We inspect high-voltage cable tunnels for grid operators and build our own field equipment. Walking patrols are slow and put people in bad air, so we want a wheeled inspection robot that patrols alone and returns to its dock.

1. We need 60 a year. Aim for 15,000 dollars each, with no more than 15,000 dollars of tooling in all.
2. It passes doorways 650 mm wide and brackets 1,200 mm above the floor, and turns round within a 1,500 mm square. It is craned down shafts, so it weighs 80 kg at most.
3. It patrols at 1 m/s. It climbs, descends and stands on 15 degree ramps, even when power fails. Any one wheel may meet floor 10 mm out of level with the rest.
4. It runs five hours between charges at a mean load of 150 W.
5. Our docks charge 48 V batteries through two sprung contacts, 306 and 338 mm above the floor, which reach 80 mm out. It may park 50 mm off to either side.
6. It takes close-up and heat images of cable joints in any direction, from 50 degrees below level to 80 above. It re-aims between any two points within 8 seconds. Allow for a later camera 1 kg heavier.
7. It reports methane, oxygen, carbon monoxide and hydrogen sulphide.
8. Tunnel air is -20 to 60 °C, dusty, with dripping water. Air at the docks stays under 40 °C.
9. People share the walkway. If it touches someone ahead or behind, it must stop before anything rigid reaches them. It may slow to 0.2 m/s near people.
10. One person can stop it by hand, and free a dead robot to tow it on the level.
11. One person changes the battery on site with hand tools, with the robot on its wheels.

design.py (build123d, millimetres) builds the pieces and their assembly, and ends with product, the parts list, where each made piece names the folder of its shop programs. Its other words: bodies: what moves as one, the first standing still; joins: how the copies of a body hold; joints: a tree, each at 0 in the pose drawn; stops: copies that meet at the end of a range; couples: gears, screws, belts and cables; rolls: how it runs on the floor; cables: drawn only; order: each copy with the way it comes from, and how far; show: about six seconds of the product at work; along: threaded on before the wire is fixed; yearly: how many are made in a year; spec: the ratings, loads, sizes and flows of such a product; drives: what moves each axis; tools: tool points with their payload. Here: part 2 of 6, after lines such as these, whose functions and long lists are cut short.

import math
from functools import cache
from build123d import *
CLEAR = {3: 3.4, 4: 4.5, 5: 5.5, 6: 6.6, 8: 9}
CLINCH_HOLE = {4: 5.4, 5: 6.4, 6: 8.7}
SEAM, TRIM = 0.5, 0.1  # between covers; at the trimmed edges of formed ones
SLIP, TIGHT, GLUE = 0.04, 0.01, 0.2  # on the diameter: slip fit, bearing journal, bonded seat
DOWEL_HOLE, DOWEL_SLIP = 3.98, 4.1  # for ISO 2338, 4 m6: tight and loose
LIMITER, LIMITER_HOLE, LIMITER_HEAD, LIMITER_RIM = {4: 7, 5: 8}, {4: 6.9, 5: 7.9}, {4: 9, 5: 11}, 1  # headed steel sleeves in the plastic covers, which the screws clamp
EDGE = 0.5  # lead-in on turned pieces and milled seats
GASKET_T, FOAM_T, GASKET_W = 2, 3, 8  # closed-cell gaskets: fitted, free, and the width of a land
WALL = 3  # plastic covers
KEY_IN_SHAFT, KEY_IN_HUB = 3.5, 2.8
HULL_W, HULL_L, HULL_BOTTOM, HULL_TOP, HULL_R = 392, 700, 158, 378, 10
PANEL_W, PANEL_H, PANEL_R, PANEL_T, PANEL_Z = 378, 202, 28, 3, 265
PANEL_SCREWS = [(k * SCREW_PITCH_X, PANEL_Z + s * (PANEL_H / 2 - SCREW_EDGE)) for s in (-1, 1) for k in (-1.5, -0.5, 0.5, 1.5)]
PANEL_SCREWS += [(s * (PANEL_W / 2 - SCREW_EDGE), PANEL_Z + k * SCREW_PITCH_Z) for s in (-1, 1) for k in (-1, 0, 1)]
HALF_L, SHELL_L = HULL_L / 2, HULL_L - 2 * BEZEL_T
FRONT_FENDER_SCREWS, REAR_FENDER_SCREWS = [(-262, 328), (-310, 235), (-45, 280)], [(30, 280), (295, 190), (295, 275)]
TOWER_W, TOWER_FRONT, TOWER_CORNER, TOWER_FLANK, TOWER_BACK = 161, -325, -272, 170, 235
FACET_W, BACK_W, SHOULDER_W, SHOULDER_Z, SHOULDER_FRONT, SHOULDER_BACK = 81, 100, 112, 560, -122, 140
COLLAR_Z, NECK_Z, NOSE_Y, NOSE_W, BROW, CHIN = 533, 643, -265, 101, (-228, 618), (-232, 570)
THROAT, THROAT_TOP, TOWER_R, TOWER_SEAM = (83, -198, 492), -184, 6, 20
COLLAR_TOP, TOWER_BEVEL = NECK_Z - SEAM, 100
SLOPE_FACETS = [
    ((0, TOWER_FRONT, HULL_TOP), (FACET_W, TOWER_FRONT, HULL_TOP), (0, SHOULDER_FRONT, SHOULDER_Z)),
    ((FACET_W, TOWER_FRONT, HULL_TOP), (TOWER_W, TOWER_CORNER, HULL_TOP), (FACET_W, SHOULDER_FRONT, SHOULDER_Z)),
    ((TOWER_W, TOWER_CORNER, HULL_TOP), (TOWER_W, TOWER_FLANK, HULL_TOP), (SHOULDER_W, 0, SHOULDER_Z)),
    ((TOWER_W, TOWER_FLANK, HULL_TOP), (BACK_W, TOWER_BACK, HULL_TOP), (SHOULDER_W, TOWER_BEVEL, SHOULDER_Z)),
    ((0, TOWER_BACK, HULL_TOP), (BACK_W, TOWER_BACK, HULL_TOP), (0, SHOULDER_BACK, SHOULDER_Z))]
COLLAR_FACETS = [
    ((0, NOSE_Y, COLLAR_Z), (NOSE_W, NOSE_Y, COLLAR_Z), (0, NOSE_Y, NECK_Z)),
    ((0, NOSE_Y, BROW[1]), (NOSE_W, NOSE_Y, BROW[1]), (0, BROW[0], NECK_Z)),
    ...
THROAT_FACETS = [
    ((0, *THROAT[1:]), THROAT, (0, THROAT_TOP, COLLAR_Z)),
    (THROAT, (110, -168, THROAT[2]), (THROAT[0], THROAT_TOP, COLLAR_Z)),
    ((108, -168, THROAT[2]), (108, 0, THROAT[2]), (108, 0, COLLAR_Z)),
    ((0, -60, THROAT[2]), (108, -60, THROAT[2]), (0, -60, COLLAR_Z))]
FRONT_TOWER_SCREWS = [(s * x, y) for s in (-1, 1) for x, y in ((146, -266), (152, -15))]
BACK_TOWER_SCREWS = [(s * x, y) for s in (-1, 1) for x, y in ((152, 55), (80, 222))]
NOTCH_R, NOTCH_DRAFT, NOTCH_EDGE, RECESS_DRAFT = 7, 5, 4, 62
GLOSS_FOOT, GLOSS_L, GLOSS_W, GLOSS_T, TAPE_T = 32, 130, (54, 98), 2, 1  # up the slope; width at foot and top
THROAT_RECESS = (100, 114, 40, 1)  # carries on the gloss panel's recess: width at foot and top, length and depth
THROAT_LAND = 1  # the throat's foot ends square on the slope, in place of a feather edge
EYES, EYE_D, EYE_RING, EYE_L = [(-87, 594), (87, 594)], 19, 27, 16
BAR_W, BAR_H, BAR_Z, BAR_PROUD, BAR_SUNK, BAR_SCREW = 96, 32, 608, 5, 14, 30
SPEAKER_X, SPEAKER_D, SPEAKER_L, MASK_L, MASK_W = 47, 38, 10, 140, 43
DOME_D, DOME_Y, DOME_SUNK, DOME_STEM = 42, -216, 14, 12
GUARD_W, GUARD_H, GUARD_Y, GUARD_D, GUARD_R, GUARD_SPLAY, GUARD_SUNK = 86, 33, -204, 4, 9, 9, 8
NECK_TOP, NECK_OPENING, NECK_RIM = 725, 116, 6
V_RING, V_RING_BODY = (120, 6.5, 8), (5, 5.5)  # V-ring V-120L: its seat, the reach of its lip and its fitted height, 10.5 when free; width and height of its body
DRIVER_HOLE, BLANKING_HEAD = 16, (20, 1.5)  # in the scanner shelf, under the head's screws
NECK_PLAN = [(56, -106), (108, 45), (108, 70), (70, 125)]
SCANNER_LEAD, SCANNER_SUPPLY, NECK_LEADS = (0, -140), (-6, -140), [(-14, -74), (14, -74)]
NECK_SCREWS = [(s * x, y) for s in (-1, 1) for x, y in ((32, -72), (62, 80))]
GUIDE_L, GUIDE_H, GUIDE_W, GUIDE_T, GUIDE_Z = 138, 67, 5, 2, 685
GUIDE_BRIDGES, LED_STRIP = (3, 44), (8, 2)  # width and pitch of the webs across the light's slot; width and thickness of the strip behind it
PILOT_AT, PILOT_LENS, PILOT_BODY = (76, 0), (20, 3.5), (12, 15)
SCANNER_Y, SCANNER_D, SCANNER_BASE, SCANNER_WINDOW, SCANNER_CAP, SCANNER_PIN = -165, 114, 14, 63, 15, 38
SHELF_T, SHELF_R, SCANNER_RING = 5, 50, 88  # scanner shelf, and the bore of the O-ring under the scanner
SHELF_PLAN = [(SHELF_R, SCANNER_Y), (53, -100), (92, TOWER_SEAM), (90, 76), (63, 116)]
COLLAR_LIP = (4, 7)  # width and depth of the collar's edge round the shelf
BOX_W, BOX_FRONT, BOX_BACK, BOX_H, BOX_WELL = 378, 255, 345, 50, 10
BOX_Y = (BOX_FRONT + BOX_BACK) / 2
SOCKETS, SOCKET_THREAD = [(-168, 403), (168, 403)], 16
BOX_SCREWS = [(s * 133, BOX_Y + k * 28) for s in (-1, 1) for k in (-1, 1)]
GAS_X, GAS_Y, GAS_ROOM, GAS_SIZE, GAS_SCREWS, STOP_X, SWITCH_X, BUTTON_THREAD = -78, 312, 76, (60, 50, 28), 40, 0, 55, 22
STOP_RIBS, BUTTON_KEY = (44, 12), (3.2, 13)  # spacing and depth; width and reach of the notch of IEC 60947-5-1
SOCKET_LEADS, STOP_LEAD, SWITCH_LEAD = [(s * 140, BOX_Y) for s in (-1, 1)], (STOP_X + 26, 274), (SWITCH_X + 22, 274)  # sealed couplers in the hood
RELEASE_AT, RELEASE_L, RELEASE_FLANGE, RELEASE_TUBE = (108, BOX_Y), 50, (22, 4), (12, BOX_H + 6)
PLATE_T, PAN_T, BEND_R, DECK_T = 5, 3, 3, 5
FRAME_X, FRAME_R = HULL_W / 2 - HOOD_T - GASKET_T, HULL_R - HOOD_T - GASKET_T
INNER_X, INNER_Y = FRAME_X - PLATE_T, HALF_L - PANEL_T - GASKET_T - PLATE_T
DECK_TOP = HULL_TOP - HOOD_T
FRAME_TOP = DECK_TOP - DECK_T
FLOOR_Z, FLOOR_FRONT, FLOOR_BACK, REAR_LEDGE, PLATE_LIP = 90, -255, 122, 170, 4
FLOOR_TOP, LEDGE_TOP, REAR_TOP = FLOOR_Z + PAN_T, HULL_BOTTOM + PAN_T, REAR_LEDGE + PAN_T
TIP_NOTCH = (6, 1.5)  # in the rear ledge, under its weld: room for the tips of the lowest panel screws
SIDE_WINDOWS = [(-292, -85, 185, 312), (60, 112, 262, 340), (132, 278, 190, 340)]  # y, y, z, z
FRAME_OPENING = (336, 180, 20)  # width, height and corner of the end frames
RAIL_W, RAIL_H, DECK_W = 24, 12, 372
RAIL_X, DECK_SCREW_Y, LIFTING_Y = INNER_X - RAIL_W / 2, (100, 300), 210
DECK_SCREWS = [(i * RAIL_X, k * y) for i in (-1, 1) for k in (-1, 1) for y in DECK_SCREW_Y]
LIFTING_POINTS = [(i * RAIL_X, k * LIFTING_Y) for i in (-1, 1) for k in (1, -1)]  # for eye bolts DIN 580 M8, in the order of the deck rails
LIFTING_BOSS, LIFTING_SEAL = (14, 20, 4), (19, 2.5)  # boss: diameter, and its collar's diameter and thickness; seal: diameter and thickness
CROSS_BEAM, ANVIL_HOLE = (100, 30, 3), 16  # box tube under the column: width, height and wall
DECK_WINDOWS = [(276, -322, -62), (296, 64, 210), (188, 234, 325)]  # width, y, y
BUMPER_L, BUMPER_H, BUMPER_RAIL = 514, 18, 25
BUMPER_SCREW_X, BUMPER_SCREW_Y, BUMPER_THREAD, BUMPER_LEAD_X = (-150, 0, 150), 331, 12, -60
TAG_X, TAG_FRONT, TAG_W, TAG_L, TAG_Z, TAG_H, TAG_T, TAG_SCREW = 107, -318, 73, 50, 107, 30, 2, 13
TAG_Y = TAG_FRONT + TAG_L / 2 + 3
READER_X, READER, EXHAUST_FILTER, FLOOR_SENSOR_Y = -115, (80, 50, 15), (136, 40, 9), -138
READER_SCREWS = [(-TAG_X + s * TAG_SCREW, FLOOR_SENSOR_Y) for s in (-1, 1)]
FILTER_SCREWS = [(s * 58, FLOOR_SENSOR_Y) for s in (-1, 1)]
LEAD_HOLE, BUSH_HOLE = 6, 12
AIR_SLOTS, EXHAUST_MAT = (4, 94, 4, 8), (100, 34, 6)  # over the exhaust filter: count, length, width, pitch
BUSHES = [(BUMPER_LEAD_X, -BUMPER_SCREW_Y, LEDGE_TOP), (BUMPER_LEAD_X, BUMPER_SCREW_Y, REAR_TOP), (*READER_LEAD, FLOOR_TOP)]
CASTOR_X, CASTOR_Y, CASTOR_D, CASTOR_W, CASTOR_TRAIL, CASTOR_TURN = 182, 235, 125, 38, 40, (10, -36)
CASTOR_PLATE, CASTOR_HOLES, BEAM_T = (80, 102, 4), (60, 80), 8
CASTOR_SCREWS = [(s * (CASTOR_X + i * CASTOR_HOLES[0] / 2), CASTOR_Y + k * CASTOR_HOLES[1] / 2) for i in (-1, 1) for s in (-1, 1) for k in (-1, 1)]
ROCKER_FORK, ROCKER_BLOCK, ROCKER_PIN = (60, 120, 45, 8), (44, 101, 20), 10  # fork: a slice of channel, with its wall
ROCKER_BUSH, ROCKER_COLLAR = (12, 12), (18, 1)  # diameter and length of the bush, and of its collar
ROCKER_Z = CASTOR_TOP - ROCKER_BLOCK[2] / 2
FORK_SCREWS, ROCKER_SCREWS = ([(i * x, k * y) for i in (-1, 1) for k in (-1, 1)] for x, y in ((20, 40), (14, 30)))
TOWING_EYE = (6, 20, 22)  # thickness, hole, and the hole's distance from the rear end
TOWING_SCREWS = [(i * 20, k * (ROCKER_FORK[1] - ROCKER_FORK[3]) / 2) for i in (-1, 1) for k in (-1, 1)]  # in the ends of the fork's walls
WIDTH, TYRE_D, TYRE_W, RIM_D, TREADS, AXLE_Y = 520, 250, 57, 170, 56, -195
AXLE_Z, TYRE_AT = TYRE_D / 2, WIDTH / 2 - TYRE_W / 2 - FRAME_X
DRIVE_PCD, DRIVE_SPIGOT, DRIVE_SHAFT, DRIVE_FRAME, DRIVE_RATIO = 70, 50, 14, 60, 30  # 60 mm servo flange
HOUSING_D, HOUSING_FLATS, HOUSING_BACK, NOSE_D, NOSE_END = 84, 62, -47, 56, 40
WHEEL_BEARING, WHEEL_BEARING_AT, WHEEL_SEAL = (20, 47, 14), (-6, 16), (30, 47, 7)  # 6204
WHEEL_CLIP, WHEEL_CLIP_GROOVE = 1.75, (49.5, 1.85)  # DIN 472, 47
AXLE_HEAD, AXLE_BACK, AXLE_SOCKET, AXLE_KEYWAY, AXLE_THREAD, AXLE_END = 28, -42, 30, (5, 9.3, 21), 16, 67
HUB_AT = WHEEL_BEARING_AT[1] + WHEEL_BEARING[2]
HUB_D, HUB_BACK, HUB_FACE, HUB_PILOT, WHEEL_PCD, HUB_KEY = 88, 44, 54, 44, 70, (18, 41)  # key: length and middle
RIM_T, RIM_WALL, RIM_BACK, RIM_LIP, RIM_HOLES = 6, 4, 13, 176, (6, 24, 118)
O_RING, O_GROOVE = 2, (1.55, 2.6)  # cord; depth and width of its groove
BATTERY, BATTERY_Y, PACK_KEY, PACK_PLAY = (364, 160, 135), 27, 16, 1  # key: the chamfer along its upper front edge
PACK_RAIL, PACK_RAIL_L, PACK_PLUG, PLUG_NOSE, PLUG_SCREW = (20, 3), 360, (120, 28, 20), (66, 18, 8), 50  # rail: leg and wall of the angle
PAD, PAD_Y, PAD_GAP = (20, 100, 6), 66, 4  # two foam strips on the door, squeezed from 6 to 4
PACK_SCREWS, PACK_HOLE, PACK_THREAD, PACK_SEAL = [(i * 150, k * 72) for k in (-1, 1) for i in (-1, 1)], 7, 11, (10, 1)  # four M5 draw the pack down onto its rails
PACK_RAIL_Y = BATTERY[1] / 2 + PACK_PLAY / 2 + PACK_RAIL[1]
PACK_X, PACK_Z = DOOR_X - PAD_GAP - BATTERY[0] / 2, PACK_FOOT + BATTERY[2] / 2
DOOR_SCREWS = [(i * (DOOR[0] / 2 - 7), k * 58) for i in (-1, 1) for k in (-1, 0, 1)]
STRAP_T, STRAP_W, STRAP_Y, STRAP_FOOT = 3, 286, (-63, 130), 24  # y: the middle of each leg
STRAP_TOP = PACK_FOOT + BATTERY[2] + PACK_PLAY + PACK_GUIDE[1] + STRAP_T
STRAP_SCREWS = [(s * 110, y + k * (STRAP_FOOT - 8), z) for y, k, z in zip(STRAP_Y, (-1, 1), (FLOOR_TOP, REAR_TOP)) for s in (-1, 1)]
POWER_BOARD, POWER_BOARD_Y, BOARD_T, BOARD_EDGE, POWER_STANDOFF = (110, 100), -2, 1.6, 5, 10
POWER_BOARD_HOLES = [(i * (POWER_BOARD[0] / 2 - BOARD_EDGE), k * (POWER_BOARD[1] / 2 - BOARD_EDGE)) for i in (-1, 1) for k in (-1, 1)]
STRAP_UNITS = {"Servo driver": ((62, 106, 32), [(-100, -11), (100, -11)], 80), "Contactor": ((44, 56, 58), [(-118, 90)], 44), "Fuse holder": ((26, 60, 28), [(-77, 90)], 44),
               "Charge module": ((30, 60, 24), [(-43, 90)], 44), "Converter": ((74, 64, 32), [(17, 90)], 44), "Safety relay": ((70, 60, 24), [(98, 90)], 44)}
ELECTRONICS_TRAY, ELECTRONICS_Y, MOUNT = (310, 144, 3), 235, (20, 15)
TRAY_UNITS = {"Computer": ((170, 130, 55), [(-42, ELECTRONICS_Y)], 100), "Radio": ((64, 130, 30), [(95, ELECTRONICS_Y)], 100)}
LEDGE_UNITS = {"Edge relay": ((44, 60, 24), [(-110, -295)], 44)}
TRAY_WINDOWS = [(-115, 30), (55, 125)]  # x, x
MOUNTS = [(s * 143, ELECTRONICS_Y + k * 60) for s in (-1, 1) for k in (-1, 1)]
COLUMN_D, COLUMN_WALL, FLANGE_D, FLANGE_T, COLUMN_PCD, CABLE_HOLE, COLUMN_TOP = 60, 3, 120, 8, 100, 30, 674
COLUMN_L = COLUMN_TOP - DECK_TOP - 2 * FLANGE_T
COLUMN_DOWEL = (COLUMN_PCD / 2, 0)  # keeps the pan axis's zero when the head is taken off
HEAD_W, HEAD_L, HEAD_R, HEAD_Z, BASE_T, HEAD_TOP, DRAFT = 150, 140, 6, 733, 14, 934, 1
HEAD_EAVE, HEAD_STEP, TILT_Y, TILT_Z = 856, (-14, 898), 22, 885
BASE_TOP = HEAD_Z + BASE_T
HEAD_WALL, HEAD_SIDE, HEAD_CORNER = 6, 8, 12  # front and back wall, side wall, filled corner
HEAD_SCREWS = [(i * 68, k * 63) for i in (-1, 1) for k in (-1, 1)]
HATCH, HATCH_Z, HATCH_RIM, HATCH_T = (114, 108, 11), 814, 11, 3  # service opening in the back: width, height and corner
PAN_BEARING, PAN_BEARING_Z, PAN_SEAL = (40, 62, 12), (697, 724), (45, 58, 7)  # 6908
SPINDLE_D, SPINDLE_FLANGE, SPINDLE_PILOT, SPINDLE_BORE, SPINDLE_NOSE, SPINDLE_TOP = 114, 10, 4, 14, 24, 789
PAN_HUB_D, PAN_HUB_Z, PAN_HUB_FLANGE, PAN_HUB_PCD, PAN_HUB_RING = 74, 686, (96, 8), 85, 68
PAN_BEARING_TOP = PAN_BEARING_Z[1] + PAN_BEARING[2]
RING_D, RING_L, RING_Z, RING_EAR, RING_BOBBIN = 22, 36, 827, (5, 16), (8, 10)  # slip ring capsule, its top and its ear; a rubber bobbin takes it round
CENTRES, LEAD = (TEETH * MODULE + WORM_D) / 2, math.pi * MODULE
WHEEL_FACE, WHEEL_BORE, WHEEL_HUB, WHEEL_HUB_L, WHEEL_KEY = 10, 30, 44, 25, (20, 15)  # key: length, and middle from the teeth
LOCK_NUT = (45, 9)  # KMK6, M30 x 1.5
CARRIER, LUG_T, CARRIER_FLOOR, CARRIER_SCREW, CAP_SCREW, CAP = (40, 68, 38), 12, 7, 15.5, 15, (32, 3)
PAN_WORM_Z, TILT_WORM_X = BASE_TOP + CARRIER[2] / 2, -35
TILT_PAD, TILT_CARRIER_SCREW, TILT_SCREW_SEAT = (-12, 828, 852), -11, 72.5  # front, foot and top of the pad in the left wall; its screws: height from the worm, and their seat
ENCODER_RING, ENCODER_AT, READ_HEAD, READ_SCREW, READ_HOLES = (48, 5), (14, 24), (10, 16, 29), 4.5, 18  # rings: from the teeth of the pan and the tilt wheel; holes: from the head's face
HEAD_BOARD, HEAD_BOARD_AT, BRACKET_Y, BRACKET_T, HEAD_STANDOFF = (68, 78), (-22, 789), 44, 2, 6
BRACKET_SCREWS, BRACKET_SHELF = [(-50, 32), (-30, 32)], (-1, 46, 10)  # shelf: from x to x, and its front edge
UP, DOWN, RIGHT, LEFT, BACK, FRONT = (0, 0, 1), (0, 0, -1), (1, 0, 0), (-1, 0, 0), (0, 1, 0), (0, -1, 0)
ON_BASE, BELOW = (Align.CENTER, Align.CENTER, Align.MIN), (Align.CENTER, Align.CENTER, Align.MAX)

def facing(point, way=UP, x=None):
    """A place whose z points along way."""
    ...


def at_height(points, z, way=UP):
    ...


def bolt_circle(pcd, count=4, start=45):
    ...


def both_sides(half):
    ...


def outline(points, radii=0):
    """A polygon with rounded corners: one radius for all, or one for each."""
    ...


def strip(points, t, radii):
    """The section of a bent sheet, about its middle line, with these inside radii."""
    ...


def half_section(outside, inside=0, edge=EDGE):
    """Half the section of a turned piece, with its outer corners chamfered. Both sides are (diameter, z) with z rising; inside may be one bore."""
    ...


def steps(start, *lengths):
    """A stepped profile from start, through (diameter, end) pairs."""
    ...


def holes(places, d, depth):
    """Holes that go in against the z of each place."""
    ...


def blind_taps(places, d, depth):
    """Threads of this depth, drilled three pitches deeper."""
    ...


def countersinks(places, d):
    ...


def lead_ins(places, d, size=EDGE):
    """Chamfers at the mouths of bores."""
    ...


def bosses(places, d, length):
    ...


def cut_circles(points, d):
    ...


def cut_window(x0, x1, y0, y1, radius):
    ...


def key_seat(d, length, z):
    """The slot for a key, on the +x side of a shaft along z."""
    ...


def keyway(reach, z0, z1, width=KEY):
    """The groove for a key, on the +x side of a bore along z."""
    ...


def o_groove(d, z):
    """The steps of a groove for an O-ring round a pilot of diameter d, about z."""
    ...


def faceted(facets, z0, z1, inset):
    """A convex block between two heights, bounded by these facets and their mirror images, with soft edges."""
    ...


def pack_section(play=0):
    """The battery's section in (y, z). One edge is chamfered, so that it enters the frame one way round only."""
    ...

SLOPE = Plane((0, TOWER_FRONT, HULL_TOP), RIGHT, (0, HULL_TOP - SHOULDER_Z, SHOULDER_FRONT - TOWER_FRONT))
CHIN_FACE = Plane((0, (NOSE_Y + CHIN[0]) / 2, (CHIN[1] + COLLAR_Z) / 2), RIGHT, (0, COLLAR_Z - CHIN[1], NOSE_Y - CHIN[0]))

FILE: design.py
THROAT_FACE = Plane((0, *THROAT[1:]), RIGHT, (0, THROAT[2] - COLLAR_Z, THROAT_TOP - THROAT[1]))
CHEEK = Vector(NECK_PLAN[1]) - Vector(NECK_PLAN[0])
CHEEKS = [Plane((s * (NECK_PLAN[0][0] + CHEEK.X / 2), NECK_PLAN[0][1] + CHEEK.Y / 2, GUIDE_Z), (CHEEK.X, s * CHEEK.Y, 0), (s * CHEEK.Y, -CHEEK.X, 0)) for s in (-1, 1)]
EYE_PLACES = [facing((x, NOSE_Y - 2, z), FRONT) for x, z in EYES]
SPEAKER_PLACES = [CHIN_FACE.location * Pos(s * SPEAKER_X, 0, 0) for s in (-1, 1)]
BAR_PLACE, DOME_PLACE = facing((0, NOSE_Y + BAR_SUNK, BAR_Z), FRONT), facing((0, DOME_Y, COLLAR_Z), DOWN)


def gloss_outline(more=0):
    return outline(both_sides([(GLOSS_W[0] / 2 + more, GLOSS_FOOT - more), (GLOSS_W[1] / 2 + more, GLOSS_FOOT + GLOSS_L + more)]), [8 + more, 2 + more, 2 + more, 8 + more])


@cache
def cover_body(inset):
    """The tapered body, with a notch for each screw and a recess for the gloss panel. It runs on past its trim lines."""
    with BuildPart() as body:
        add(faceted(SLOPE_FACETS, HULL_TOP - 15, SHOULDER_Z + 15, inset))
        for x, y in FRONT_TOWER_SCREWS + BACK_TOWER_SCREWS:
            with BuildPart(mode=Mode.PRIVATE) as notch:
                with BuildSketch(Plane.XY.offset(HULL_TOP + WALL - inset)):
                    with Locations(Pos(x, y) * Rot(0, 0, 90 if y > TOWER_FLANK else 90 - math.copysign(90, x)) * Pos(20, 0)):
                        SlotCenterToCenter(40, 2 * (NOTCH_R + inset))
                extrude(amount=SHOULDER_Z - HULL_TOP, taper=-NOTCH_DRAFT)
                fillet(notch.edges().group_by(Axis.Z)[0], 2 + inset)
            add(notch.part, mode=Mode.SUBTRACT)
            fillet(body.edges(Select.NEW), NOTCH_EDGE - inset)
        floor = SLOPE.offset(-GLOSS_T - TAPE_T - inset) * gloss_outline(SEAM + inset / 4)
        extrude(floor, 2 * WALL, dir=SLOPE.z_dir, taper=-RECESS_DRAFT, mode=Mode.SUBTRACT)
    return body.part


def tower_seam(way):
    return Plane((0, TOWER_SEAM + way * GASKET_T / 2, 0), z_dir=(0, way, 0))


def cover_half(way, screws):
    with BuildPart() as half:
        add(cover_body(0))
        add(cover_body(WALL), mode=Mode.SUBTRACT)
        split(bisect_by=Plane.XY.offset(HULL_TOP + TRIM))
        split(bisect_by=Plane.XY.offset(SHOULDER_Z - TRIM), keep=Keep.BOTTOM)
        split(bisect_by=tower_seam(way))
        holes(at_height(screws, HULL_TOP + WALL), LIMITER_HOLE[4], WALL)
    return half.part


def make_cover_front():
    with BuildPart() as cover:
        add(cover_half(-1, FRONT_TOWER_SCREWS))
    return cover.part


def make_cover_back():
    with BuildPart() as cover:
        add(cover_half(1, BACK_TOWER_SCREWS))
    return cover.part


@cache
def collar_body(inset):
    """The collar with its nose, and the throat under it."""
    with BuildPart() as body:
        add(faceted(COLLAR_FACETS, COLLAR_Z, COLLAR_TOP, inset))
        add(faceted(THROAT_FACETS, THROAT[2] - 40, SHOULDER_Z + 10, inset))
    return body.part


def shelf_outline(play=0):
    with BuildSketch() as plan:
        add(outline(both_sides(SHELF_PLAN)))
        with Locations((0, SCANNER_Y)):
            Circle(SHELF_R)
        fillet(plan.vertices().filter_by_position(Axis.Y, TOWER_SEAM + 1, HALF_L), 10)
        if play:
            offset(amount=play)
    return plan.sketch


@cache
def collar_seat():
    """The tapered body, with the bond line round it."""
    with BuildPart() as seat:
        add(faceted(SLOPE_FACETS, HULL_TOP, COLLAR_TOP, -GLUE))
        split(bisect_by=Plane.XY.offset(SHOULDER_Z), keep=Keep.BOTTOM)
    return seat.part


def collar_half(way):
    """Its top closes round the scanner shelf with a lip, on a foam strip. It is bonded onto its cover's slope and upper edge."""
    with BuildPart() as half:
        add(collar_body(0))
        add(collar_body(WALL), mode=Mode.SUBTRACT)
        add(collar_seat(), mode=Mode.SUBTRACT)
        extrude(Pos(0, 0, COLLAR_TOP) * shelf_outline(GASKET_T + COLLAR_LIP[0]), -COLLAR_LIP[1])
        extrude(Pos(0, 0, COLLAR_TOP) * shelf_outline(GASKET_T), -COLLAR_LIP[1], mode=Mode.SUBTRACT)
        split(bisect_by=tower_seam(way))
    return half.part


def guard_path():
    """The middle line of the wire guard under the dome, in (x, z) from the collar's underside."""
    lean = math.tan(math.radians(GUARD_SPLAY))
    return both_sides([(GUARD_W / 2, GUARD_SUNK), (GUARD_W / 2, -GUARD_D), (GUARD_W / 2 - (GUARD_H - GUARD_D) * lean, -GUARD_H)])


@cache
def make_collar_front():
    legs = at_height([(s * GUARD_W / 2, GUARD_Y) for s in (-1, 1)], COLLAR_Z, DOWN)
    with BuildPart() as backing:  # seats behind the skin
        bosses(EYE_PLACES, EYE_D + 2 * WALL, EYE_L - 4)
        bosses(SPEAKER_PLACES, SPEAKER_D + 2 * WALL, SPEAKER_L + 2)
        bosses([DOME_PLACE], DOME_D + 2 * WALL, DOME_SUNK + WALL)
        bosses(legs, GUARD_D + 2 * WALL, GUARD_SUNK + WALL)
        with Locations(BAR_PLACE * Pos(0, 0, -WALL)):
            Box(BAR_W + 2 * WALL, BAR_H + 2 * WALL, BAR_SUNK + WALL, align=ON_BASE)
        add(collar_body(WALL / 2), mode=Mode.INTERSECT)
    with BuildPart() as shell:
        add(collar_half(-1))
        add(backing.part)
        bosses(EYE_PLACES, EYE_RING, 4)
        holes(EYE_PLACES, EYE_D + GLUE, EYE_L + 2)
        with BuildSketch(Plane(BAR_PLACE)):
            RectangleRounded(BAR_W + SEAM, BAR_H + SEAM, 5)
        extrude(amount=2 * BAR_SUNK, mode=Mode.SUBTRACT)
        holes([BAR_PLACE * Pos(s * BAR_SCREW, 0, 0) for s in (-1, 1)], CLEAR[3], WALL)
        holes([BAR_PLACE], LEAD_HOLE, WALL)
        with BuildSketch(CHIN_FACE.offset(1)):  # the seam round the speakers
            SlotOverall(MASK_L + 3, MASK_W + 3)
            SlotOverall(MASK_L, MASK_W, mode=Mode.SUBTRACT)
        extrude(amount=-2.2, mode=Mode.SUBTRACT)
        foot, top, length, depth = THROAT_RECESS
        floor = THROAT_FACE.offset(-depth) * outline(both_sides([(foot / 2, -depth), (top / 2, length)]))
        extrude(floor, 1.2 * depth, dir=THROAT_FACE.z_dir, taper=-RECESS_DRAFT, mode=Mode.SUBTRACT)
        holes(SPEAKER_PLACES, SPEAKER_D + GLUE, SPEAKER_L)
        holes(SPEAKER_PLACES, SPEAKER_D - 12, SPEAKER_L + 2)
        holes([DOME_PLACE * Pos(0, 0, 1)], DOME_D + SEAM, DOME_SUNK + 1)
        holes([DOME_PLACE], DOME_STEM + SEAM, DOME_SUNK + WALL)
        holes([leg * Pos(0, 0, 1) for leg in legs], GUARD_D + GLUE, GUARD_SUNK + 1.2)
        soles = shell.faces().filter_by_position(Axis.Z, HULL_TOP, COLLAR_Z - WALL).filter_by(lambda face: all(collar_seat().distance_to(corner) < GLUE for corner in face.vertices()))
        with BuildPart():
            for sole in soles:
                thicken(sole, -THROAT_LAND)
            split(bisect_by=Plane.XY.offset(COLLAR_Z + WALL), keep=Keep.BOTTOM)
    return shell.part


def make_collar_back():
    with BuildPart() as shell:
        add(collar_half(1))
    return shell.part


def make_gloss_panel():
    with BuildPart() as panel:
        extrude(gloss_outline(), -GLOSS_T)
    return panel.part


def make_dome_guard():
    with BuildPart() as guard:
        with BuildLine(Plane.XZ):
            FilletPolyline(*guard_path(), radius=GUARD_R)
        start, bend = (Vector(x, 0, z) for x, z in guard_path()[:2])
        with BuildSketch(Plane(start, z_dir=bend - start)):
            Circle(GUARD_D / 2)
        sweep()
    return guard.part


def light_ring(more=0):
    with BuildSketch() as ring:
        RectangleRounded(GUIDE_L + more, GUIDE_H + more, 8 + more / 2)
        RectangleRounded(GUIDE_L - 2 * GUIDE_W - more, GUIDE_H - 2 * GUIDE_W - more, 8 - GUIDE_W - more / 2, mode=Mode.SUBTRACT)
    return ring.sketch


def neck_seat(inset):
    """The shelf's outline under the neck, set in so far."""
    with BuildSketch() as seat:
        add(outline(both_sides(SHELF_PLAN[1:]), GASKET_W + 6))
        offset(amount=-inset)
    return seat.sketch


@cache
def make_neck():
    """A wedge behind the scanner, which leaves it a wide view. The corners of the head overhang its cheeks, where a key reaches the housing's screws."""
    posts = at_height(NECK_SCREWS, NECK_Z, DOWN)
    with BuildSketch() as slots:  # the light's way from the strip to the guide
        add(light_ring(-2))
        with GridLocations(GUIDE_BRIDGES[1], 0, 3, 1):
            Rectangle(GUIDE_BRIDGES[0], GUIDE_H, mode=Mode.SUBTRACT)
    with BuildPart() as neck:
        extrude(Pos(0, 0, NECK_Z) * outline(both_sides(NECK_PLAN), 10), NECK_TOP - NECK_Z)
        fillet(neck.edges().group_by(Axis.Z)[-1], WALL + 1)
        offset(amount=-WALL, openings=neck.faces().sort_by(Axis.Z)[0], kind=Kind.INTERSECTION)
        extrude(Pos(0, 0, NECK_Z + GASKET_T) * (outline(both_sides(NECK_PLAN), 10) - neck_seat(GASKET_W + 2)), WALL)  # a flange on the gasket
        mouth = facing((0, 0, NECK_TOP + NECK_RIM))
        bosses([mouth], V_RING[0], NECK_RIM)  # the seat of the V-ring under the head
        chamfer(neck.edges().sort_by(Axis.Z)[-1], EDGE)
        holes([mouth], NECK_OPENING, NECK_RIM + WALL)
        holes([facing((*PILOT_AT, NECK_TOP))], PILOT_BODY[0] + GLUE, WALL)
        bosses(posts, 11, NECK_TOP - NECK_Z - 1)
        holes(posts, 5, 9)
        for cheek in CHEEKS:
            extrude(cheek * light_ring(SEAM), -GUIDE_T, mode=Mode.SUBTRACT)
            extrude(cheek * slots.sketch, -WALL, mode=Mode.SUBTRACT)
    return neck.part


def make_neck_gasket():
    with BuildPart() as gasket:
        extrude(neck_seat(1) - neck_seat(GASKET_W + 1), FOAM_T)
    return gasket.part


def make_light_guide():
    with BuildPart() as guide:
        extrude(light_ring(), -GUIDE_T)
    return guide.part


@cache
def make_rear_box():
    """Carries two service sockets, the stop button and the main switch; the gas module has a vented room of its own."""
    top, floors = HULL_TOP + BOX_H, at_height(BOX_SCREWS, HULL_TOP, DOWN)
    with BuildPart() as box:
        for inset, mode in ((0, Mode.ADD), (WALL, Mode.SUBTRACT)):
            with BuildSketch(Plane.XY.offset(HULL_TOP)):
                with Locations((0, BOX_Y)):
                    RectangleRounded(BOX_W - 2 * inset, BOX_BACK - BOX_FRONT - 2 * inset, 7 - inset)
            extrude(amount=BOX_H - inset, mode=mode)
        fillet(box.edges().group_by(Axis.Z)[-1], 5)
        with Locations(*[(GAS_X + s * GAS_ROOM / 2, BOX_Y, HULL_TOP) for s in (-1, 1)]):
            Box(2, BOX_BACK - BOX_FRONT - WALL, BOX_H - 2, align=ON_BASE)
        with Locations(*[(STOP_X + s * STOP_RIBS[0] / 2, BOX_Y, top - WALL) for s in (-1, 1)]):  # bear a blow on the stop button
            Box(WALL, BOX_BACK - BOX_FRONT - WALL, STOP_RIBS[1], align=BELOW)
        bosses(floors, BOX_WELL + 2 * WALL, BOX_H - 1)
        holes(floors, LIMITER_HOLE[4], WALL)
        holes([place * Pos(0, 0, -WALL) for place in floors], BOX_WELL, BOX_H)
        holes([facing((x, BOX_FRONT, z), FRONT) for x, z in SOCKETS], SOCKET_THREAD + SEAM, WALL)
        holes(at_height([(STOP_X, BOX_Y), (SWITCH_X, BOX_Y)], top), BUTTON_THREAD + SEAM, WALL)
        with Locations((STOP_X, BOX_Y), (SWITCH_X, BOX_Y)):
            keyway(BUTTON_KEY[1], top - WALL, top, BUTTON_KEY[0])
        holes(at_height([(GAS_X + s * GAS_SCREWS / 2, GAS_Y) for s in (-1, 1)], top), CLEAR[4], WALL)
        holes([facing((*RELEASE_AT, top))], SOCKET_THREAD, WALL)
        with BuildSketch(Plane((GAS_X, BOX_BACK, HULL_TOP + BOX_H / 2 - 2), RIGHT, FRONT)):
            with GridLocations(0, 7, 1, 5):
                SlotOverall(GAS_ROOM - 16, 3)
        extrude(amount=WALL, mode=Mode.SUBTRACT)
    return box.part


# ---------------------------------------------------------------- frame

def make_side_plate():
    """Drawn in (y, z). The wheel's bearing housing is piloted in the large bore, and the battery passes the keyed opening."""
    low, front, back, stop, top = FLOOR_Z - PLATE_LIP, FLOOR_FRONT - 2 * PLATE_LIP, FLOOR_BACK + 2 * PLATE_LIP, REAR_LEDGE - PLATE_LIP, FRAME_TOP - PLATE_LIP
    corners = [(-INNER_Y, HULL_BOTTOM), (front, HULL_BOTTOM), (front, low), (back, low), (back, stop), (INNER_Y, stop), (INNER_Y, top), (-INNER_Y, top)]
    with BuildPart() as plate:
        with BuildSketch():
            add(outline(corners, [0, 3, 8, 8, 3, 0, 0, 0]))
            for window in SIDE_WINDOWS:
                cut_window(*window, 20)
            cut_circles([(AXLE_Y, AXLE_Z)], NOSE_D)
            cut_circles([(AXLE_Y + y, AXLE_Z + z) for y, z in bolt_circle(DRIVE_PCD)], CLEAR[5])
            cut_circles(FRONT_FENDER_SCREWS + REAR_FENDER_SCREWS, 5)
            with Locations((BATTERY_Y, PACK_Z)):
                add(pack_section(PACK_PLAY), mode=Mode.SUBTRACT)
                cut_circles(DOOR_SCREWS, 4)
        extrude(amount=PLATE_T)
        lead_ins([facing((AXLE_Y, AXLE_Z, PLATE_T)), facing((AXLE_Y, AXLE_Z, 0), DOWN)], NOSE_D)
    return plate.part


def make_floor_pan():
    """Low under the drives and the battery, and with a ledge at each end; the castor beam rocks under the rear one."""
    nose, tail, low, front, back = HULL_BOTTOM + PAN_T / 2, REAR_LEDGE + PAN_T / 2, FLOOR_Z + PAN_T / 2, FLOOR_FRONT + PAN_T / 2, FLOOR_BACK - PAN_T / 2
    with BuildPart() as pan:
        extrude(Plane.YZ * strip([(-INNER_Y, nose), (front, nose), (front, low), (back, low), (back, tail), (INNER_Y, tail)], PAN_T, BEND_R), INNER_X, both=True)
        holes([facing((x, s * BUMPER_SCREW_Y, z)) for x in BUMPER_SCREW_X for s, z in ((-1, LEDGE_TOP), (1, REAR_TOP))], CLEAR[5], PAN_T)
        holes(at_height(MOUNTS, REAR_TOP) + at_height([(TAG_X + s * 2 * TAG_SCREW, TAG_Y) for s in (-1, 1)], LEDGE_TOP), CLEAR[4], PAN_T)
        holes(at_height([(x, CASTOR_Y + y) for x, y in FORK_SCREWS], REAR_TOP), CLEAR[6], PAN_T)
        holes([facing(screw) for screw in STRAP_SCREWS], CLEAR[5], PAN_T)
        holes(at_height(READER_SCREWS + FILTER_SCREWS, FLOOR_TOP), CLINCH_HOLE[4], PAN_T)
        holes([facing(bush) for bush in (*BUSHES, (TAG_X, TAG_Y, LEDGE_TOP))], BUSH_HOLE, PAN_T)
        holes(at_height(unit_screws(LEDGE_UNITS), LEDGE_TOP), CLEAR[4], PAN_T)
        holes(at_height([(x, BATTERY_Y + y) for x, y in PACK_SCREWS], FLOOR_TOP), PACK_HOLE, PAN_T)
        with Locations(*[(x, INNER_Y, REAR_TOP) for x, z in PANEL_SCREWS if z < REAR_TOP]):
            Box(*TIP_NOTCH, PAN_T, align=(Align.CENTER, Align.MAX, Align.MAX), mode=Mode.SUBTRACT)
        with BuildSketch(Plane((0, FLOOR_SENSOR_Y, FLOOR_TOP))):
            with GridLocations(0, AIR_SLOTS[3], 1, AIR_SLOTS[0]):
                SlotOverall(*AIR_SLOTS[1:3])
        extrude(amount=-PAN_T, mode=Mode.SUBTRACT)
    return pan.part


def make_end_frame():
    with BuildPart() as frame:
        with BuildSketch():
            add(outline(both_sides([(FRAME_X, HULL_BOTTOM), (FRAME_X, DECK_TOP - GASKET_T)]), [0, FRAME_R, FRAME_R, 0]))
            with Locations((0, PANEL_Z)):
                RectangleRounded(*FRAME_OPENING, mode=Mode.SUBTRACT)
            cut_circles(PANEL_SCREWS, 4)
        extrude(amount=PLATE_T)
    return frame.part


def make_deck_rail():
    """From the cross beam to an end frame."""
    with BuildPart() as rail:
        with Locations((0, CROSS_BEAM[0] / 2)):
            Box(RAIL_W, INNER_Y - CROSS_BEAM[0] / 2, RAIL_H, align=(Align.CENTER, Align.MIN, Align.MAX))
        holes(at_height([(0, y) for y in DECK_SCREW_Y], 0), 5, RAIL_H)
        holes([facing((0, LIFTING_Y, 0))], LIFTING_BOSS[0] + GLUE, RAIL_H)
    return rail.part


def make_lifting_boss():
    """Its collar bears on a deck rail from below. Its top, at z = 0, is flush with the hood, so that an eye bolt grips by its full length."""
    (d, collar, t), under = LIFTING_BOSS, FRAME_TOP - RAIL_H - HULL_TOP
    with BuildPart() as boss:
        revolve(half_section(steps(under - t, (collar, under), (d, 0)), 8), Axis.Z)
    return boss.part


BEAM_RELIEFS = [(x, y) for x, y in FRONT_TOWER_SCREWS if abs(y) < CROSS_BEAM[0] / 2]


def make_cross_beam():
    """A closed section, which takes the mast's nod in torsion to both side plates."""
    width, height, wall = CROSS_BEAM
    with BuildPart() as beam:
        with BuildSketch(Plane.YZ):
            with Locations((0, -height / 2)):
                Rectangle(width, height)
                Rectangle(width - 2 * wall, height - 2 * wall, mode=Mode.SUBTRACT)
        extrude(amount=INNER_X, both=True)
        holes([facing((0, 0, 0))], CABLE_HOLE, height)
        holes(at_height(bolt_circle(COLUMN_PCD), 0), CLINCH_HOLE[6], wall)
        holes(at_height(bolt_circle(COLUMN_PCD), -height, DOWN), ANVIL_HOLE, wall)
        holes(at_height(BEAM_RELIEFS, 0), CLEAR[6], wall)
    return beam.part


def make_deck():
    screws = at_height(DECK_SCREWS, 0)
    with BuildPart() as deck:
        with BuildSketch():
            RectangleRounded(DECK_W, 2 * INNER_Y - 4, 6)
            for width, y0, y1 in DECK_WINDOWS:
                cut_window(-width / 2, width / 2, y0, y1, 15)
            cut_circles([(0, 0)], CABLE_HOLE)
            cut_circles(bolt_circle(COLUMN_PCD), CLEAR[6])
            cut_circles(FRONT_TOWER_SCREWS + BACK_TOWER_SCREWS + BOX_SCREWS, 4)
            cut_circles(LIFTING_POINTS, LIFTING_BOSS[0] + 1)
            cut_circles(SOCKET_LEADS, CABLE_HOLE + 6)
            cut_circles([RELEASE_AT], SOCKET_THREAD + 1)
        extrude(amount=-DECK_T)
        holes(screws, CLEAR[5], DECK_T)
        countersinks(screws, 5)
    return deck.part


def make_castor_beam():
    length, width, screws = 2 * CASTOR_X + CASTOR_PLATE[0], CASTOR_PLATE[1], at_height(ROCKER_SCREWS, BEAM_T)
    with BuildPart() as beam:
        with BuildSketch():
            RectangleRounded(length, width, 8)
            with GridLocations(180, 0, 2, 1):
                SlotOverall(90, 38, mode=Mode.SUBTRACT)
            cut_circles([(x, y - CASTOR_Y) for x, y in CASTOR_SCREWS], CLEAR[8])
        extrude(amount=BEAM_T)
        holes(screws, CLEAR[6], BEAM_T)
        countersinks(screws, 6)
    return beam.part


def make_rocker_block():
    """Hangs under the middle of the beam, with a bush at each end."""
    ends = [facing((0, s * ROCKER_BLOCK[1] / 2, 0), (0, s, 0)) for s in (-1, 1)]
    with BuildPart() as block:
        Box(*ROCKER_BLOCK)
        holes(ends[:1], ROCKER_BUSH[0], ROCKER_BLOCK[1])
        lead_ins(ends, ROCKER_BUSH[0])
        holes(at_height(ROCKER_SCREWS, ROCKER_BLOCK[2] / 2), 6, ROCKER_BLOCK[2])
    return block.part


def make_rocker_fork():
    """Straddles the beam under the rear ledge."""
    length, width, height, wall = ROCKER_FORK
    with BuildPart() as fork:
        Box(length, width, height, align=BELOW)
        with Locations((0, 0, -wall)):
            Box(length, width - 2 * wall, height, align=BELOW, mode=Mode.SUBTRACT)
        holes([facing((0, width / 2, ROCKER_Z - REAR_LEDGE), BACK)], ROCKER_PIN, width)
        holes(at_height(FORK_SCREWS, 0), 6, wall)
        blind_taps(at_height(TOWING_SCREWS, -height, DOWN), 4, 11)
    return fork.part


def make_towing_eye():
    """A plate under both walls of the rocker fork. It ends below the outer face of the rear bumper rail, behind the safety edge's travel."""
    (t, hole, rim), x, y, end = TOWING_EYE, ROCKER_FORK[0] / 2, ROCKER_FORK[1] / 2, HALF_L - CASTOR_Y
    with BuildPart() as eye:
        with BuildSketch():
            add(outline([(-x, -y), (x, -y), (x, end), (-x, end)], [3, 3, 20, 20]))
            cut_circles([(0, end - rim)], hole)
            cut_circles(TOWING_SCREWS, CLEAR[4])
        extrude(amount=-t)
    return eye.part

def make_bumper_rail():
    """Its y runs outward from the row of screws."""
    with BuildPart() as rail:
        with Locations((0, HALF_L - BUMPER_SCREW_Y - BUMPER_RAIL / 2)):
            Box(BUMPER_L, BUMPER_RAIL, BUMPER_H, align=BELOW)
        blind_taps(at_height([(x, 0) for x in BUMPER_SCREW_X], 0), 5, BUMPER_THREAD)
        for x in (-BUMPER_LEAD_X, BUMPER_LEAD_X):  # the safety edge's lead turns up into the hull
            holes([facing((x, 0, 0))], LEAD_HOLE, BUMPER_H - 4)
            holes([facing((x, HALF_L - BUMPER_SCREW_Y, -BUMPER_H / 2), BACK)], LEAD_HOLE - 1, HALF_L - BUMPER_SCREW_Y)
    return rail.part


def make_tag_bracket():
    """A channel that hangs the tag reader under the front ledge."""
    top, low, web, end = -TAG_T / 2, TAG_Z - HULL_BOTTOM + TAG_T / 2, TAG_FRONT - TAG_Y + TAG_T / 2, TAG_L / 2
    with BuildPart() as bracket:
        extrude(Plane.YZ * strip([(end, top), (web, top), (web, low), (end, low)], TAG_T, TAG_T), TAG_W / 2, both=True)
        holes(at_height([(s * 2 * TAG_SCREW, 0) for s in (-1, 1)], 0), CLINCH_HOLE[4], TAG_T)
        holes(at_height([(s * TAG_SCREW, 0) for s in (-1, 1)], low + TAG_T / 2), CLINCH_HOLE[4], TAG_T)
        holes([facing((0, 0, 0))], BUSH_HOLE, HULL_BOTTOM)
    return bracket.part


RAIL_HOLES = [(x, PACK_RAIL_Y + y) for x, y in PACK_SCREWS if y < 0]


def make_battery_rail():
    """An angle across the floor, with its corner on the x axis."""
    leg, wall = PACK_RAIL
    with BuildPart() as rail:
        extrude(Plane.YZ * outline([(0, 0), (leg, 0), (leg, wall), (wall, wall), (wall, leg), (0, leg)]), PACK_RAIL_L / 2, both=True)
        holes(at_height(RAIL_HOLES, wall), PACK_HOLE, wall)
    return rail.part


def unit_screws(units):
    return [(x, y + s * pitch / 2) for _, places, pitch in units.values() for x, y in places for s in (-1, 1)]


def make_battery_strap():
    """A bridge over the battery from the floor to the rear ledge, which carries the drivers and the power parts."""
    (front, back), top, low, high = STRAP_Y, STRAP_TOP - STRAP_T / 2, FLOOR_TOP + STRAP_T / 2, REAR_TOP + STRAP_T / 2
    with BuildPart() as strap:
        extrude(Plane.YZ * strip([(front - STRAP_FOOT, low), (front, low), (front, top), (back, top), (back, high), (back + STRAP_FOOT, high)], STRAP_T, BEND_R), STRAP_W / 2, both=True)
        for y, foot in ((front, low), (back, high)):
            with BuildSketch(Plane((0, y, (foot + top) / 2), RIGHT, FRONT)):
                with GridLocations(STRAP_W / 2 - 12, 0, 2, 1):
                    RectangleRounded(STRAP_W / 2 - 32, top - foot - 36, 10)
            extrude(amount=STRAP_T, both=True, mode=Mode.SUBTRACT)
        holes([facing(screw, DOWN) for screw in STRAP_SCREWS], CLINCH_HOLE[5], STRAP_T)
        holes(at_height(unit_screws(STRAP_UNITS), STRAP_TOP), CLEAR[4], STRAP_T)
        holes(at_height([(x, y + POWER_BOARD_Y) for x, y in POWER_BOARD_HOLES], STRAP_TOP), CLEAR[3], STRAP_T)
    return strap.part


def make_battery_pad():
    with BuildPart() as pad:
        with BuildSketch():
            RectangleRounded(*PAD[:2], 3)
        extrude(amount=PAD[2])
    return pad.part


def make_electronics_tray():
    with BuildPart() as tray:
        with BuildSketch():
            RectangleRounded(*ELECTRONICS_TRAY[:2], 10)
            for x0, x1 in TRAY_WINDOWS:
                cut_window(x0, x1, -35, 35, 10)
            cut_circles([(x, y - ELECTRONICS_Y) for x, y in MOUNTS + unit_screws(TRAY_UNITS)], CLEAR[4])
        extrude(amount=ELECTRONICS_TRAY[2])
    return tray.part


def bare_board(size, screws):
    with BuildSketch() as board:
        RectangleRounded(*size, 3)
        cut_circles(screws, 3.2)
    return board.sketch


def make_power_board():
    with BuildPart() as board:
        extrude(bare_board(POWER_BOARD, POWER_BOARD_HOLES), BOARD_T)
    return board.part


def make_column():
    with BuildPart() as column:
        Cylinder(COLUMN_D / 2, COLUMN_L, align=ON_BASE)
        holes([facing((0, 0, COLUMN_L))], COLUMN_D - 2 * COLUMN_WALL, COLUMN_L)
    return column.part


def make_column_flange():
    with BuildPart() as flange:
        with BuildSketch():
            Circle(FLANGE_D / 2)
            cut_circles([(0, 0)], CABLE_HOLE)
            cut_circles(bolt_circle(COLUMN_PCD), CLEAR[6])
            cut_circles([COLUMN_DOWEL], DOWEL_SLIP)
        extrude(amount=FLANGE_T)
    return flange.part


def make_scanner_shelf():
    with BuildPart() as shelf:
        with BuildSketch():
            add(shelf_outline())
            cut_circles([(0, 0)], COLUMN_D + GLUE)
            cut_circles(bolt_circle(COLUMN_PCD), DRIVER_HOLE)  # a driver reaches the head's screws; then they are plugged
            cut_circles(NECK_SCREWS, CLEAR[4])
            cut_circles([(0, SCANNER_Y)], CLEAR[6])
            cut_circles([(s * SCANNER_PIN, SCANNER_Y) for s in (-1, 1)], DOWEL_HOLE)
            cut_circles([SCANNER_LEAD], 20)
            cut_circles(NECK_LEADS, BUSH_HOLE)
        extrude(amount=-SHELF_T)
    return shelf.part


# ---------------------------------------------------------------- wheel drive, along z outward

WHEEL_CLIP_AT = HUB_AT + WHEEL_CLIP_GROOVE[1]
HOUSING_PROFILE = (steps(HOUSING_BACK, (HOUSING_D, -PLATE_T), *o_groove(NOSE_D, -PLATE_T / 2), (NOSE_D - SLIP, NOSE_END)),
                   steps(HOUSING_BACK, (DRIVE_SPIGOT, HOUSING_BACK + 4), (42, WHEEL_BEARING_AT[0]), (WHEEL_BEARING[1], HUB_AT), (WHEEL_CLIP_GROOVE[0], WHEEL_CLIP_AT), (WHEEL_BEARING[1], NOSE_END)))
AXLE_PROFILE = (steps(AXLE_BACK, (AXLE_HEAD, WHEEL_BEARING_AT[0]), (WHEEL_BEARING[0] + TIGHT, HUB_AT - 1), (WHEEL_BEARING[0] - SLIP, HUB_FACE - 3), (AXLE_THREAD - 2.4, HUB_FACE), (AXLE_THREAD, AXLE_END)),
                steps(AXLE_BACK, (DRIVE_SHAFT, AXLE_BACK + AXLE_SOCKET), (0, AXLE_END)))
HUB_PROFILE = ([(AXLE_HEAD, HUB_AT), *steps(HUB_AT + 2, (WHEEL_SEAL[0], HUB_BACK), (HUB_D, HUB_FACE), (HUB_PILOT - SLIP, HUB_FACE + RIM_T - 1))],
               steps(HUB_AT, (WHEEL_BEARING[0], HUB_FACE), (HUB_PILOT - 6, HUB_FACE + RIM_T - 1)))
RIM_FRONT = TYRE_AT + TYRE_W / 2 - 2
RIM_PROFILE = (steps(RIM_BACK, (RIM_D, RIM_FRONT - 3), (RIM_LIP, RIM_FRONT)),
               [*steps(RIM_BACK, (RIM_D - 2 * RIM_WALL, HUB_FACE), (HUB_PILOT, HUB_FACE + RIM_T)), (RIM_D - 24, HUB_FACE + RIM_T), (RIM_D - 2 * RIM_WALL, RIM_FRONT)])
SPACER_PROFILE = steps(0, (26, WHEEL_BEARING_AT[1] - WHEEL_BEARING_AT[0] - WHEEL_BEARING[2])), WHEEL_BEARING[0] + GLUE


def make_bearing_housing():
    """Carries the axle, so that the gearbox bears no wheel load. Its flat clears the floor."""
    with BuildPart() as housing:
        revolve(half_section(*HOUSING_PROFILE), Axis.Z)
        with Locations((0, -HOUSING_FLATS / 2, 0)):
            Box(HOUSING_D, HOUSING_D, 2 * HOUSING_D, align=(Align.CENTER, Align.MAX, Align.CENTER), mode=Mode.SUBTRACT)
        holes(at_height(bolt_circle(DRIVE_PCD), -PLATE_T), CLEAR[5], -HOUSING_BACK)
    return housing.part


def make_axle():
    width, reach, depth = AXLE_KEYWAY
    with BuildPart() as axle:
        revolve(half_section(*AXLE_PROFILE), Axis.Z)
        keyway(reach, AXLE_BACK, AXLE_BACK + depth, width)
        holes([facing((AXLE_HEAD / 2, 0, AXLE_BACK + depth + 1), RIGHT)], width + 1, AXLE_HEAD / 2)  # room for the broach's chips
        key_seat(WHEEL_BEARING[0], *HUB_KEY)
    return axle.part


def make_axle_spacer():
    with BuildPart() as spacer:
        revolve(half_section(*SPACER_PROFILE), Axis.Z)
    return spacer.part


def make_wheel_hub():
    with BuildPart() as hub:
        revolve(half_section(*HUB_PROFILE), Axis.Z)
        keyway(WHEEL_BEARING[0] / 2 + KEY_IN_HUB, HUB_AT, HUB_FACE)
        holes(at_height(bolt_circle(WHEEL_PCD), HUB_FACE), 8, HUB_FACE - HUB_BACK)
    return hub.part


def make_rim():
    count, d, pcd = RIM_HOLES
    with BuildPart() as rim:
        revolve(half_section(*RIM_PROFILE), Axis.Z)
        holes(at_height(bolt_circle(WHEEL_PCD), HUB_FACE + RIM_T), CLEAR[8], RIM_T)
        holes(at_height(bolt_circle(pcd, count, 0), HUB_FACE + RIM_T), d, RIM_T)
    return rim.part


# ---------------------------------------------------------------- head: pan bearing and housing, at their heights above the floor

WHEEL_TOP = PAN_WORM_Z + WHEEL_FACE / 2
SPINDLE_PROFILE = (steps(COLUMN_TOP - SPINDLE_PILOT, (CABLE_HOLE - 0.3, COLUMN_TOP), (SPINDLE_D, COLUMN_TOP + SPINDLE_FLANGE), (PAN_SEAL[0], PAN_BEARING_Z[0]), (PAN_BEARING[0] + TIGHT, PAN_BEARING_TOP - 1),
                         (WHEEL_BORE - SLIP, WHEEL_TOP - 3), (WHEEL_BORE - 2.4, WHEEL_TOP), (WHEEL_BORE - SLIP, WHEEL_TOP + LOCK_NUT[1] + 1), (SPINDLE_NOSE, SPINDLE_TOP)), SPINDLE_BORE)
PAN_HUB_PROFILE = (steps(PAN_HUB_Z, (PAN_HUB_D, HEAD_Z - PAN_HUB_FLANGE[1]), (PAN_HUB_FLANGE[0], HEAD_Z)),
                   steps(PAN_HUB_Z, (PAN_SEAL[1], PAN_HUB_Z + PAN_SEAL[2]), (PAN_BEARING[1] - 8, PAN_BEARING_Z[0]), (PAN_BEARING[1], HEAD_Z)))
PAN_SPACER_PROFILE = steps(0, (PAN_BEARING[1] - GLUE, PAN_BEARING_Z[1] - PAN_BEARING_Z[0] - PAN_BEARING[2])), PAN_BEARING[1] - 6
PAN_INNER_SPACER_PROFILE = steps(0, (PAN_SEAL[0], PAN_SPACER_PROFILE[0][1][1])), PAN_BEARING[0] + GLUE
PAN_HUB_SCREWS = bolt_circle(PAN_HUB_PCD, 4, 30)  # between the threads that enter the head base from above
SPINDLE_ACCESS, SPINDLE_ACCESS_D = bolt_circle(PAN_HUB_PCD, 4, 70), 9  # a driver reaches the hub's screws through the spindle's flange
HUB_GROOVE = [PAN_HUB_RING + O_RING + s * O_GROOVE[1] for s in (1, -1)]
CARRIER_SCREWS = [(i * CARRIER_SCREW, k * (CARRIER[1] - LUG_T) / 2) for i in (-1, 1) for k in (-1, 1)]
READ_HEAD_R = ENCODER_RING[0] / 2 + 1
PAN_READ_SCREWS = [(-READ_HEAD_R - READ_HOLES, s * READ_SCREW) for s in (-1, 1)]
TILT_WORM_Z, TILT_PAD_X = TILT_Z - CENTRES, -HATCH[0] / 2
TILT_CARRIER_X = (TILT_PAD_X - TILT_WORM_X, ENCODER_AT[1] - READ_HEAD[0] / 2)  # its faces on the pad and under the read head
TILT_CARRIER_TAPS = [facing((TILT_CARRIER_X[0], s * (CARRIER[1] - LUG_T) / 2, TILT_CARRIER_SCREW), LEFT) for s in (-1, 1)]
TILT_READ_TAPS = [facing((TILT_CARRIER_X[1], s * READ_SCREW, CENTRES - READ_HEAD_R - READ_HOLES), RIGHT) for s in (-1, 1)]
TILT_SCREW_SEATS = [Pos(TILT_WORM_X, TILT_Y, TILT_WORM_Z) * tap * Pos(0, 0, TILT_SCREW_SEAT + TILT_PAD_X) for tap in TILT_CARRIER_TAPS]
HATCH_FACE = facing((0, HEAD_L / 2, HATCH_Z), BACK, LEFT)
CAST_STOCK, HATCH_DEPTH = 2, 15
RING_SCREW_Z, SHELF_TOP = SPINDLE_TOP - 5, RING_Z + RING_BOBBIN[1] + BRACKET_T


def make_pan_spindle():  # stands still; the harness runs through it
    with BuildPart() as spindle:
        revolve(half_section(*SPINDLE_PROFILE), Axis.Z)
        holes(at_height(bolt_circle(COLUMN_PCD), COLUMN_TOP + SPINDLE_FLANGE), 6, SPINDLE_FLANGE)
        holes(at_height(SPINDLE_ACCESS, COLUMN_TOP + SPINDLE_FLANGE), SPINDLE_ACCESS_D, SPINDLE_FLANGE)
        holes([facing((*COLUMN_DOWEL, COLUMN_TOP + SPINDLE_FLANGE))], DOWEL_HOLE, SPINDLE_FLANGE)
        key_seat(WHEEL_BORE, WHEEL_KEY[0], PAN_WORM_Z - WHEEL_KEY[1])
        holes([facing((SPINDLE_NOSE / 2, 0, RING_SCREW_Z), RIGHT)], 4, SPINDLE_NOSE / 2)
    return spindle.part


def make_pan_hub():
    with BuildPart() as hub:
        revolve(half_section(*PAN_HUB_PROFILE), Axis.Z)
        holes(at_height(PAN_HUB_SCREWS, HEAD_Z), CLEAR[4], PAN_HUB_FLANGE[1])
    return hub.part


def make_pan_spacer():
    with BuildPart() as spacer:
        revolve(half_section(*PAN_SPACER_PROFILE), Axis.Z)
    return spacer.part


def make_pan_inner_spacer():
    """Takes the lock nut's force from one inner ring to the other, past the balls. It is faced to the outer spacer's length, as a pair."""
    with BuildPart() as spacer:
        revolve(half_section(*PAN_INNER_SPACER_PROFILE), Axis.Z)
    return spacer.part


def head_room(more=0):
    """The housing's inside at its foot, with the corners filled for the screws."""
    x, y = HEAD_W / 2 - HEAD_SIDE + more, HEAD_L / 2 - HEAD_WALL + more
    corner = HEAD_CORNER + more * math.tan(math.radians(22.5)) * math.sqrt(2)
    return outline(both_sides([(x - corner, -y), (x, corner - y), (x, y - corner), (x - corner, y)]), 4 + more)


def make_head_base():
    """The floor of the head. The upper pan bearing centres it; O-rings seal it to the hub and to the housing."""
    with BuildPart() as base:
        with BuildSketch(Plane.XY.offset(HEAD_Z)):
            RectangleRounded(HEAD_W, HEAD_L, HEAD_R)
            cut_circles([(0, 0)], PAN_BEARING[1] - 8)
            cut_circles(HEAD_SCREWS, CLEAR[4])
        extrude(amount=BASE_T)
        holes([facing((0, 0, HEAD_Z), DOWN)], PAN_BEARING[1], PAN_BEARING_TOP - HEAD_Z)
        lead_ins([facing((0, 0, HEAD_Z), DOWN)], PAN_BEARING[1])
        with BuildSketch(Plane.XY.offset(HEAD_Z)):
            Circle(HUB_GROOVE[0] / 2)
            cut_circles([(0, 0)], HUB_GROOVE[1])
        extrude(amount=O_GROOVE[0], mode=Mode.SUBTRACT)
        holes(at_height(HEAD_SCREWS, HEAD_Z, DOWN), 8, 5)
        blind_taps(at_height(PAN_HUB_SCREWS, HEAD_Z, DOWN), 4, 9)
        extrude(Pos(0, 0, BASE_TOP) * (head_room(1.6 + O_GROOVE[1]) - head_room(1.6)), -O_GROOVE[0], mode=Mode.SUBTRACT)
        blind_taps(at_height([(CENTRES + x, y) for x, y in CARRIER_SCREWS] + BRACKET_SCREWS, BASE_TOP), 4, 8.5)
        blind_taps(at_height(PAN_READ_SCREWS, BASE_TOP), 3, 7)
    return base.part


def head_side(inset):
    """The housing's outline in (y, z): an upright front, a slope, a step and a round back."""
    lean = math.tan(math.radians(DRAFT))
    foot, top = BASE_TOP - 10, HEAD_TOP
    front, back = (lambda z: -HEAD_L / 2 + (z - BASE_TOP) * lean), (lambda z: HEAD_L / 2 - (z - BASE_TOP) * lean)
    corners = [(front(foot), foot), (back(foot), foot), (back(top), top), (HEAD_STEP[0] + (top - HEAD_STEP[1]) * 2 * lean, top), HEAD_STEP, (front(HEAD_EAVE), HEAD_EAVE)]
    with BuildSketch() as side:
        add(outline(corners))
        if inset:
            offset(amount=-inset, kind=Kind.INTERSECTION)
        for corner, radius in zip(corners[2:], (44 - inset, 12 - inset, 8 + inset, 10 - inset)):
            fillet(side.vertices().sort_by_distance((*corner, 0))[0], radius)
    return Plane.YZ * side.sketch


@cache
def head_casting():
    """A cup that is drawn from the sand toward its roof, with draft on all its walls, and with stock on the pads for the tilt carrier and the hatch."""
    lean = math.tan(math.radians(DRAFT))
    with BuildPart() as room:
        extrude(head_side(HEAD_WALL), HEAD_W, both=True)
        for s in (-1, 1):
            split(bisect_by=Plane((s * (HEAD_W / 2 - HEAD_SIDE), 0, BASE_TOP), z_dir=(s, 0, lean)), keep=Keep.BOTTOM)
        for x, y in HEAD_SCREWS:
            corner = (math.copysign(HEAD_W / 2 - HEAD_SIDE - HEAD_CORNER, x), math.copysign(HEAD_L / 2 - HEAD_WALL, y), BASE_TOP)
            split(bisect_by=Plane(corner, z_dir=(math.copysign(1, x), math.copysign(1, y), 2 * lean)), keep=Keep.BOTTOM)
        fillet([e for e in room.edges() if abs(e.center().X) > 1 and e.bounding_box().max.Z > BASE_TOP], 3)
        with BuildSketch(Plane.YZ.offset(TILT_PAD_X + CAST_STOCK)):
            with Locations(TILT_PAD[:2]):
                RectangleRounded(HEAD_L, TILT_PAD[2] - TILT_PAD[1], 4, align=Align.MIN)
        extrude(amount=-2 * HEAD_SIDE, mode=Mode.SUBTRACT)
    with BuildPart() as cup:
        extrude(head_side(0), HEAD_W, both=True)
        for s in (-1, 1):
            split(bisect_by=Plane((s * HEAD_W / 2, 0, BASE_TOP - 2 * CAST_STOCK), z_dir=(s, 0, lean)), keep=Keep.BOTTOM)
        fillet([e for e in cup.edges() if abs(e.center().X) > 1 and e.bounding_box().max.Z > BASE_TOP], HEAD_R - 1)
        rim_top = HATCH_Z + HATCH[1] / 2 + HATCH_RIM + 1
        with BuildSketch(Plane((0, HEAD_L / 2 + CAST_STOCK, rim_top))):
            RectangleRounded(HATCH[0] + 2 * HATCH_RIM + 1, 2 * HEAD_WALL, CAST_STOCK - EDGE, align=(Align.CENTER, Align.MAX))
        extrude(amount=BASE_TOP - 8 - rim_top, taper=-DRAFT)
    return cup.part, room.part


def sleeve_place(side):
    """On the tilt axis, with z outward and x up."""
    return facing((0, TILT_Y, TILT_Z), (side, 0, 0), UP)
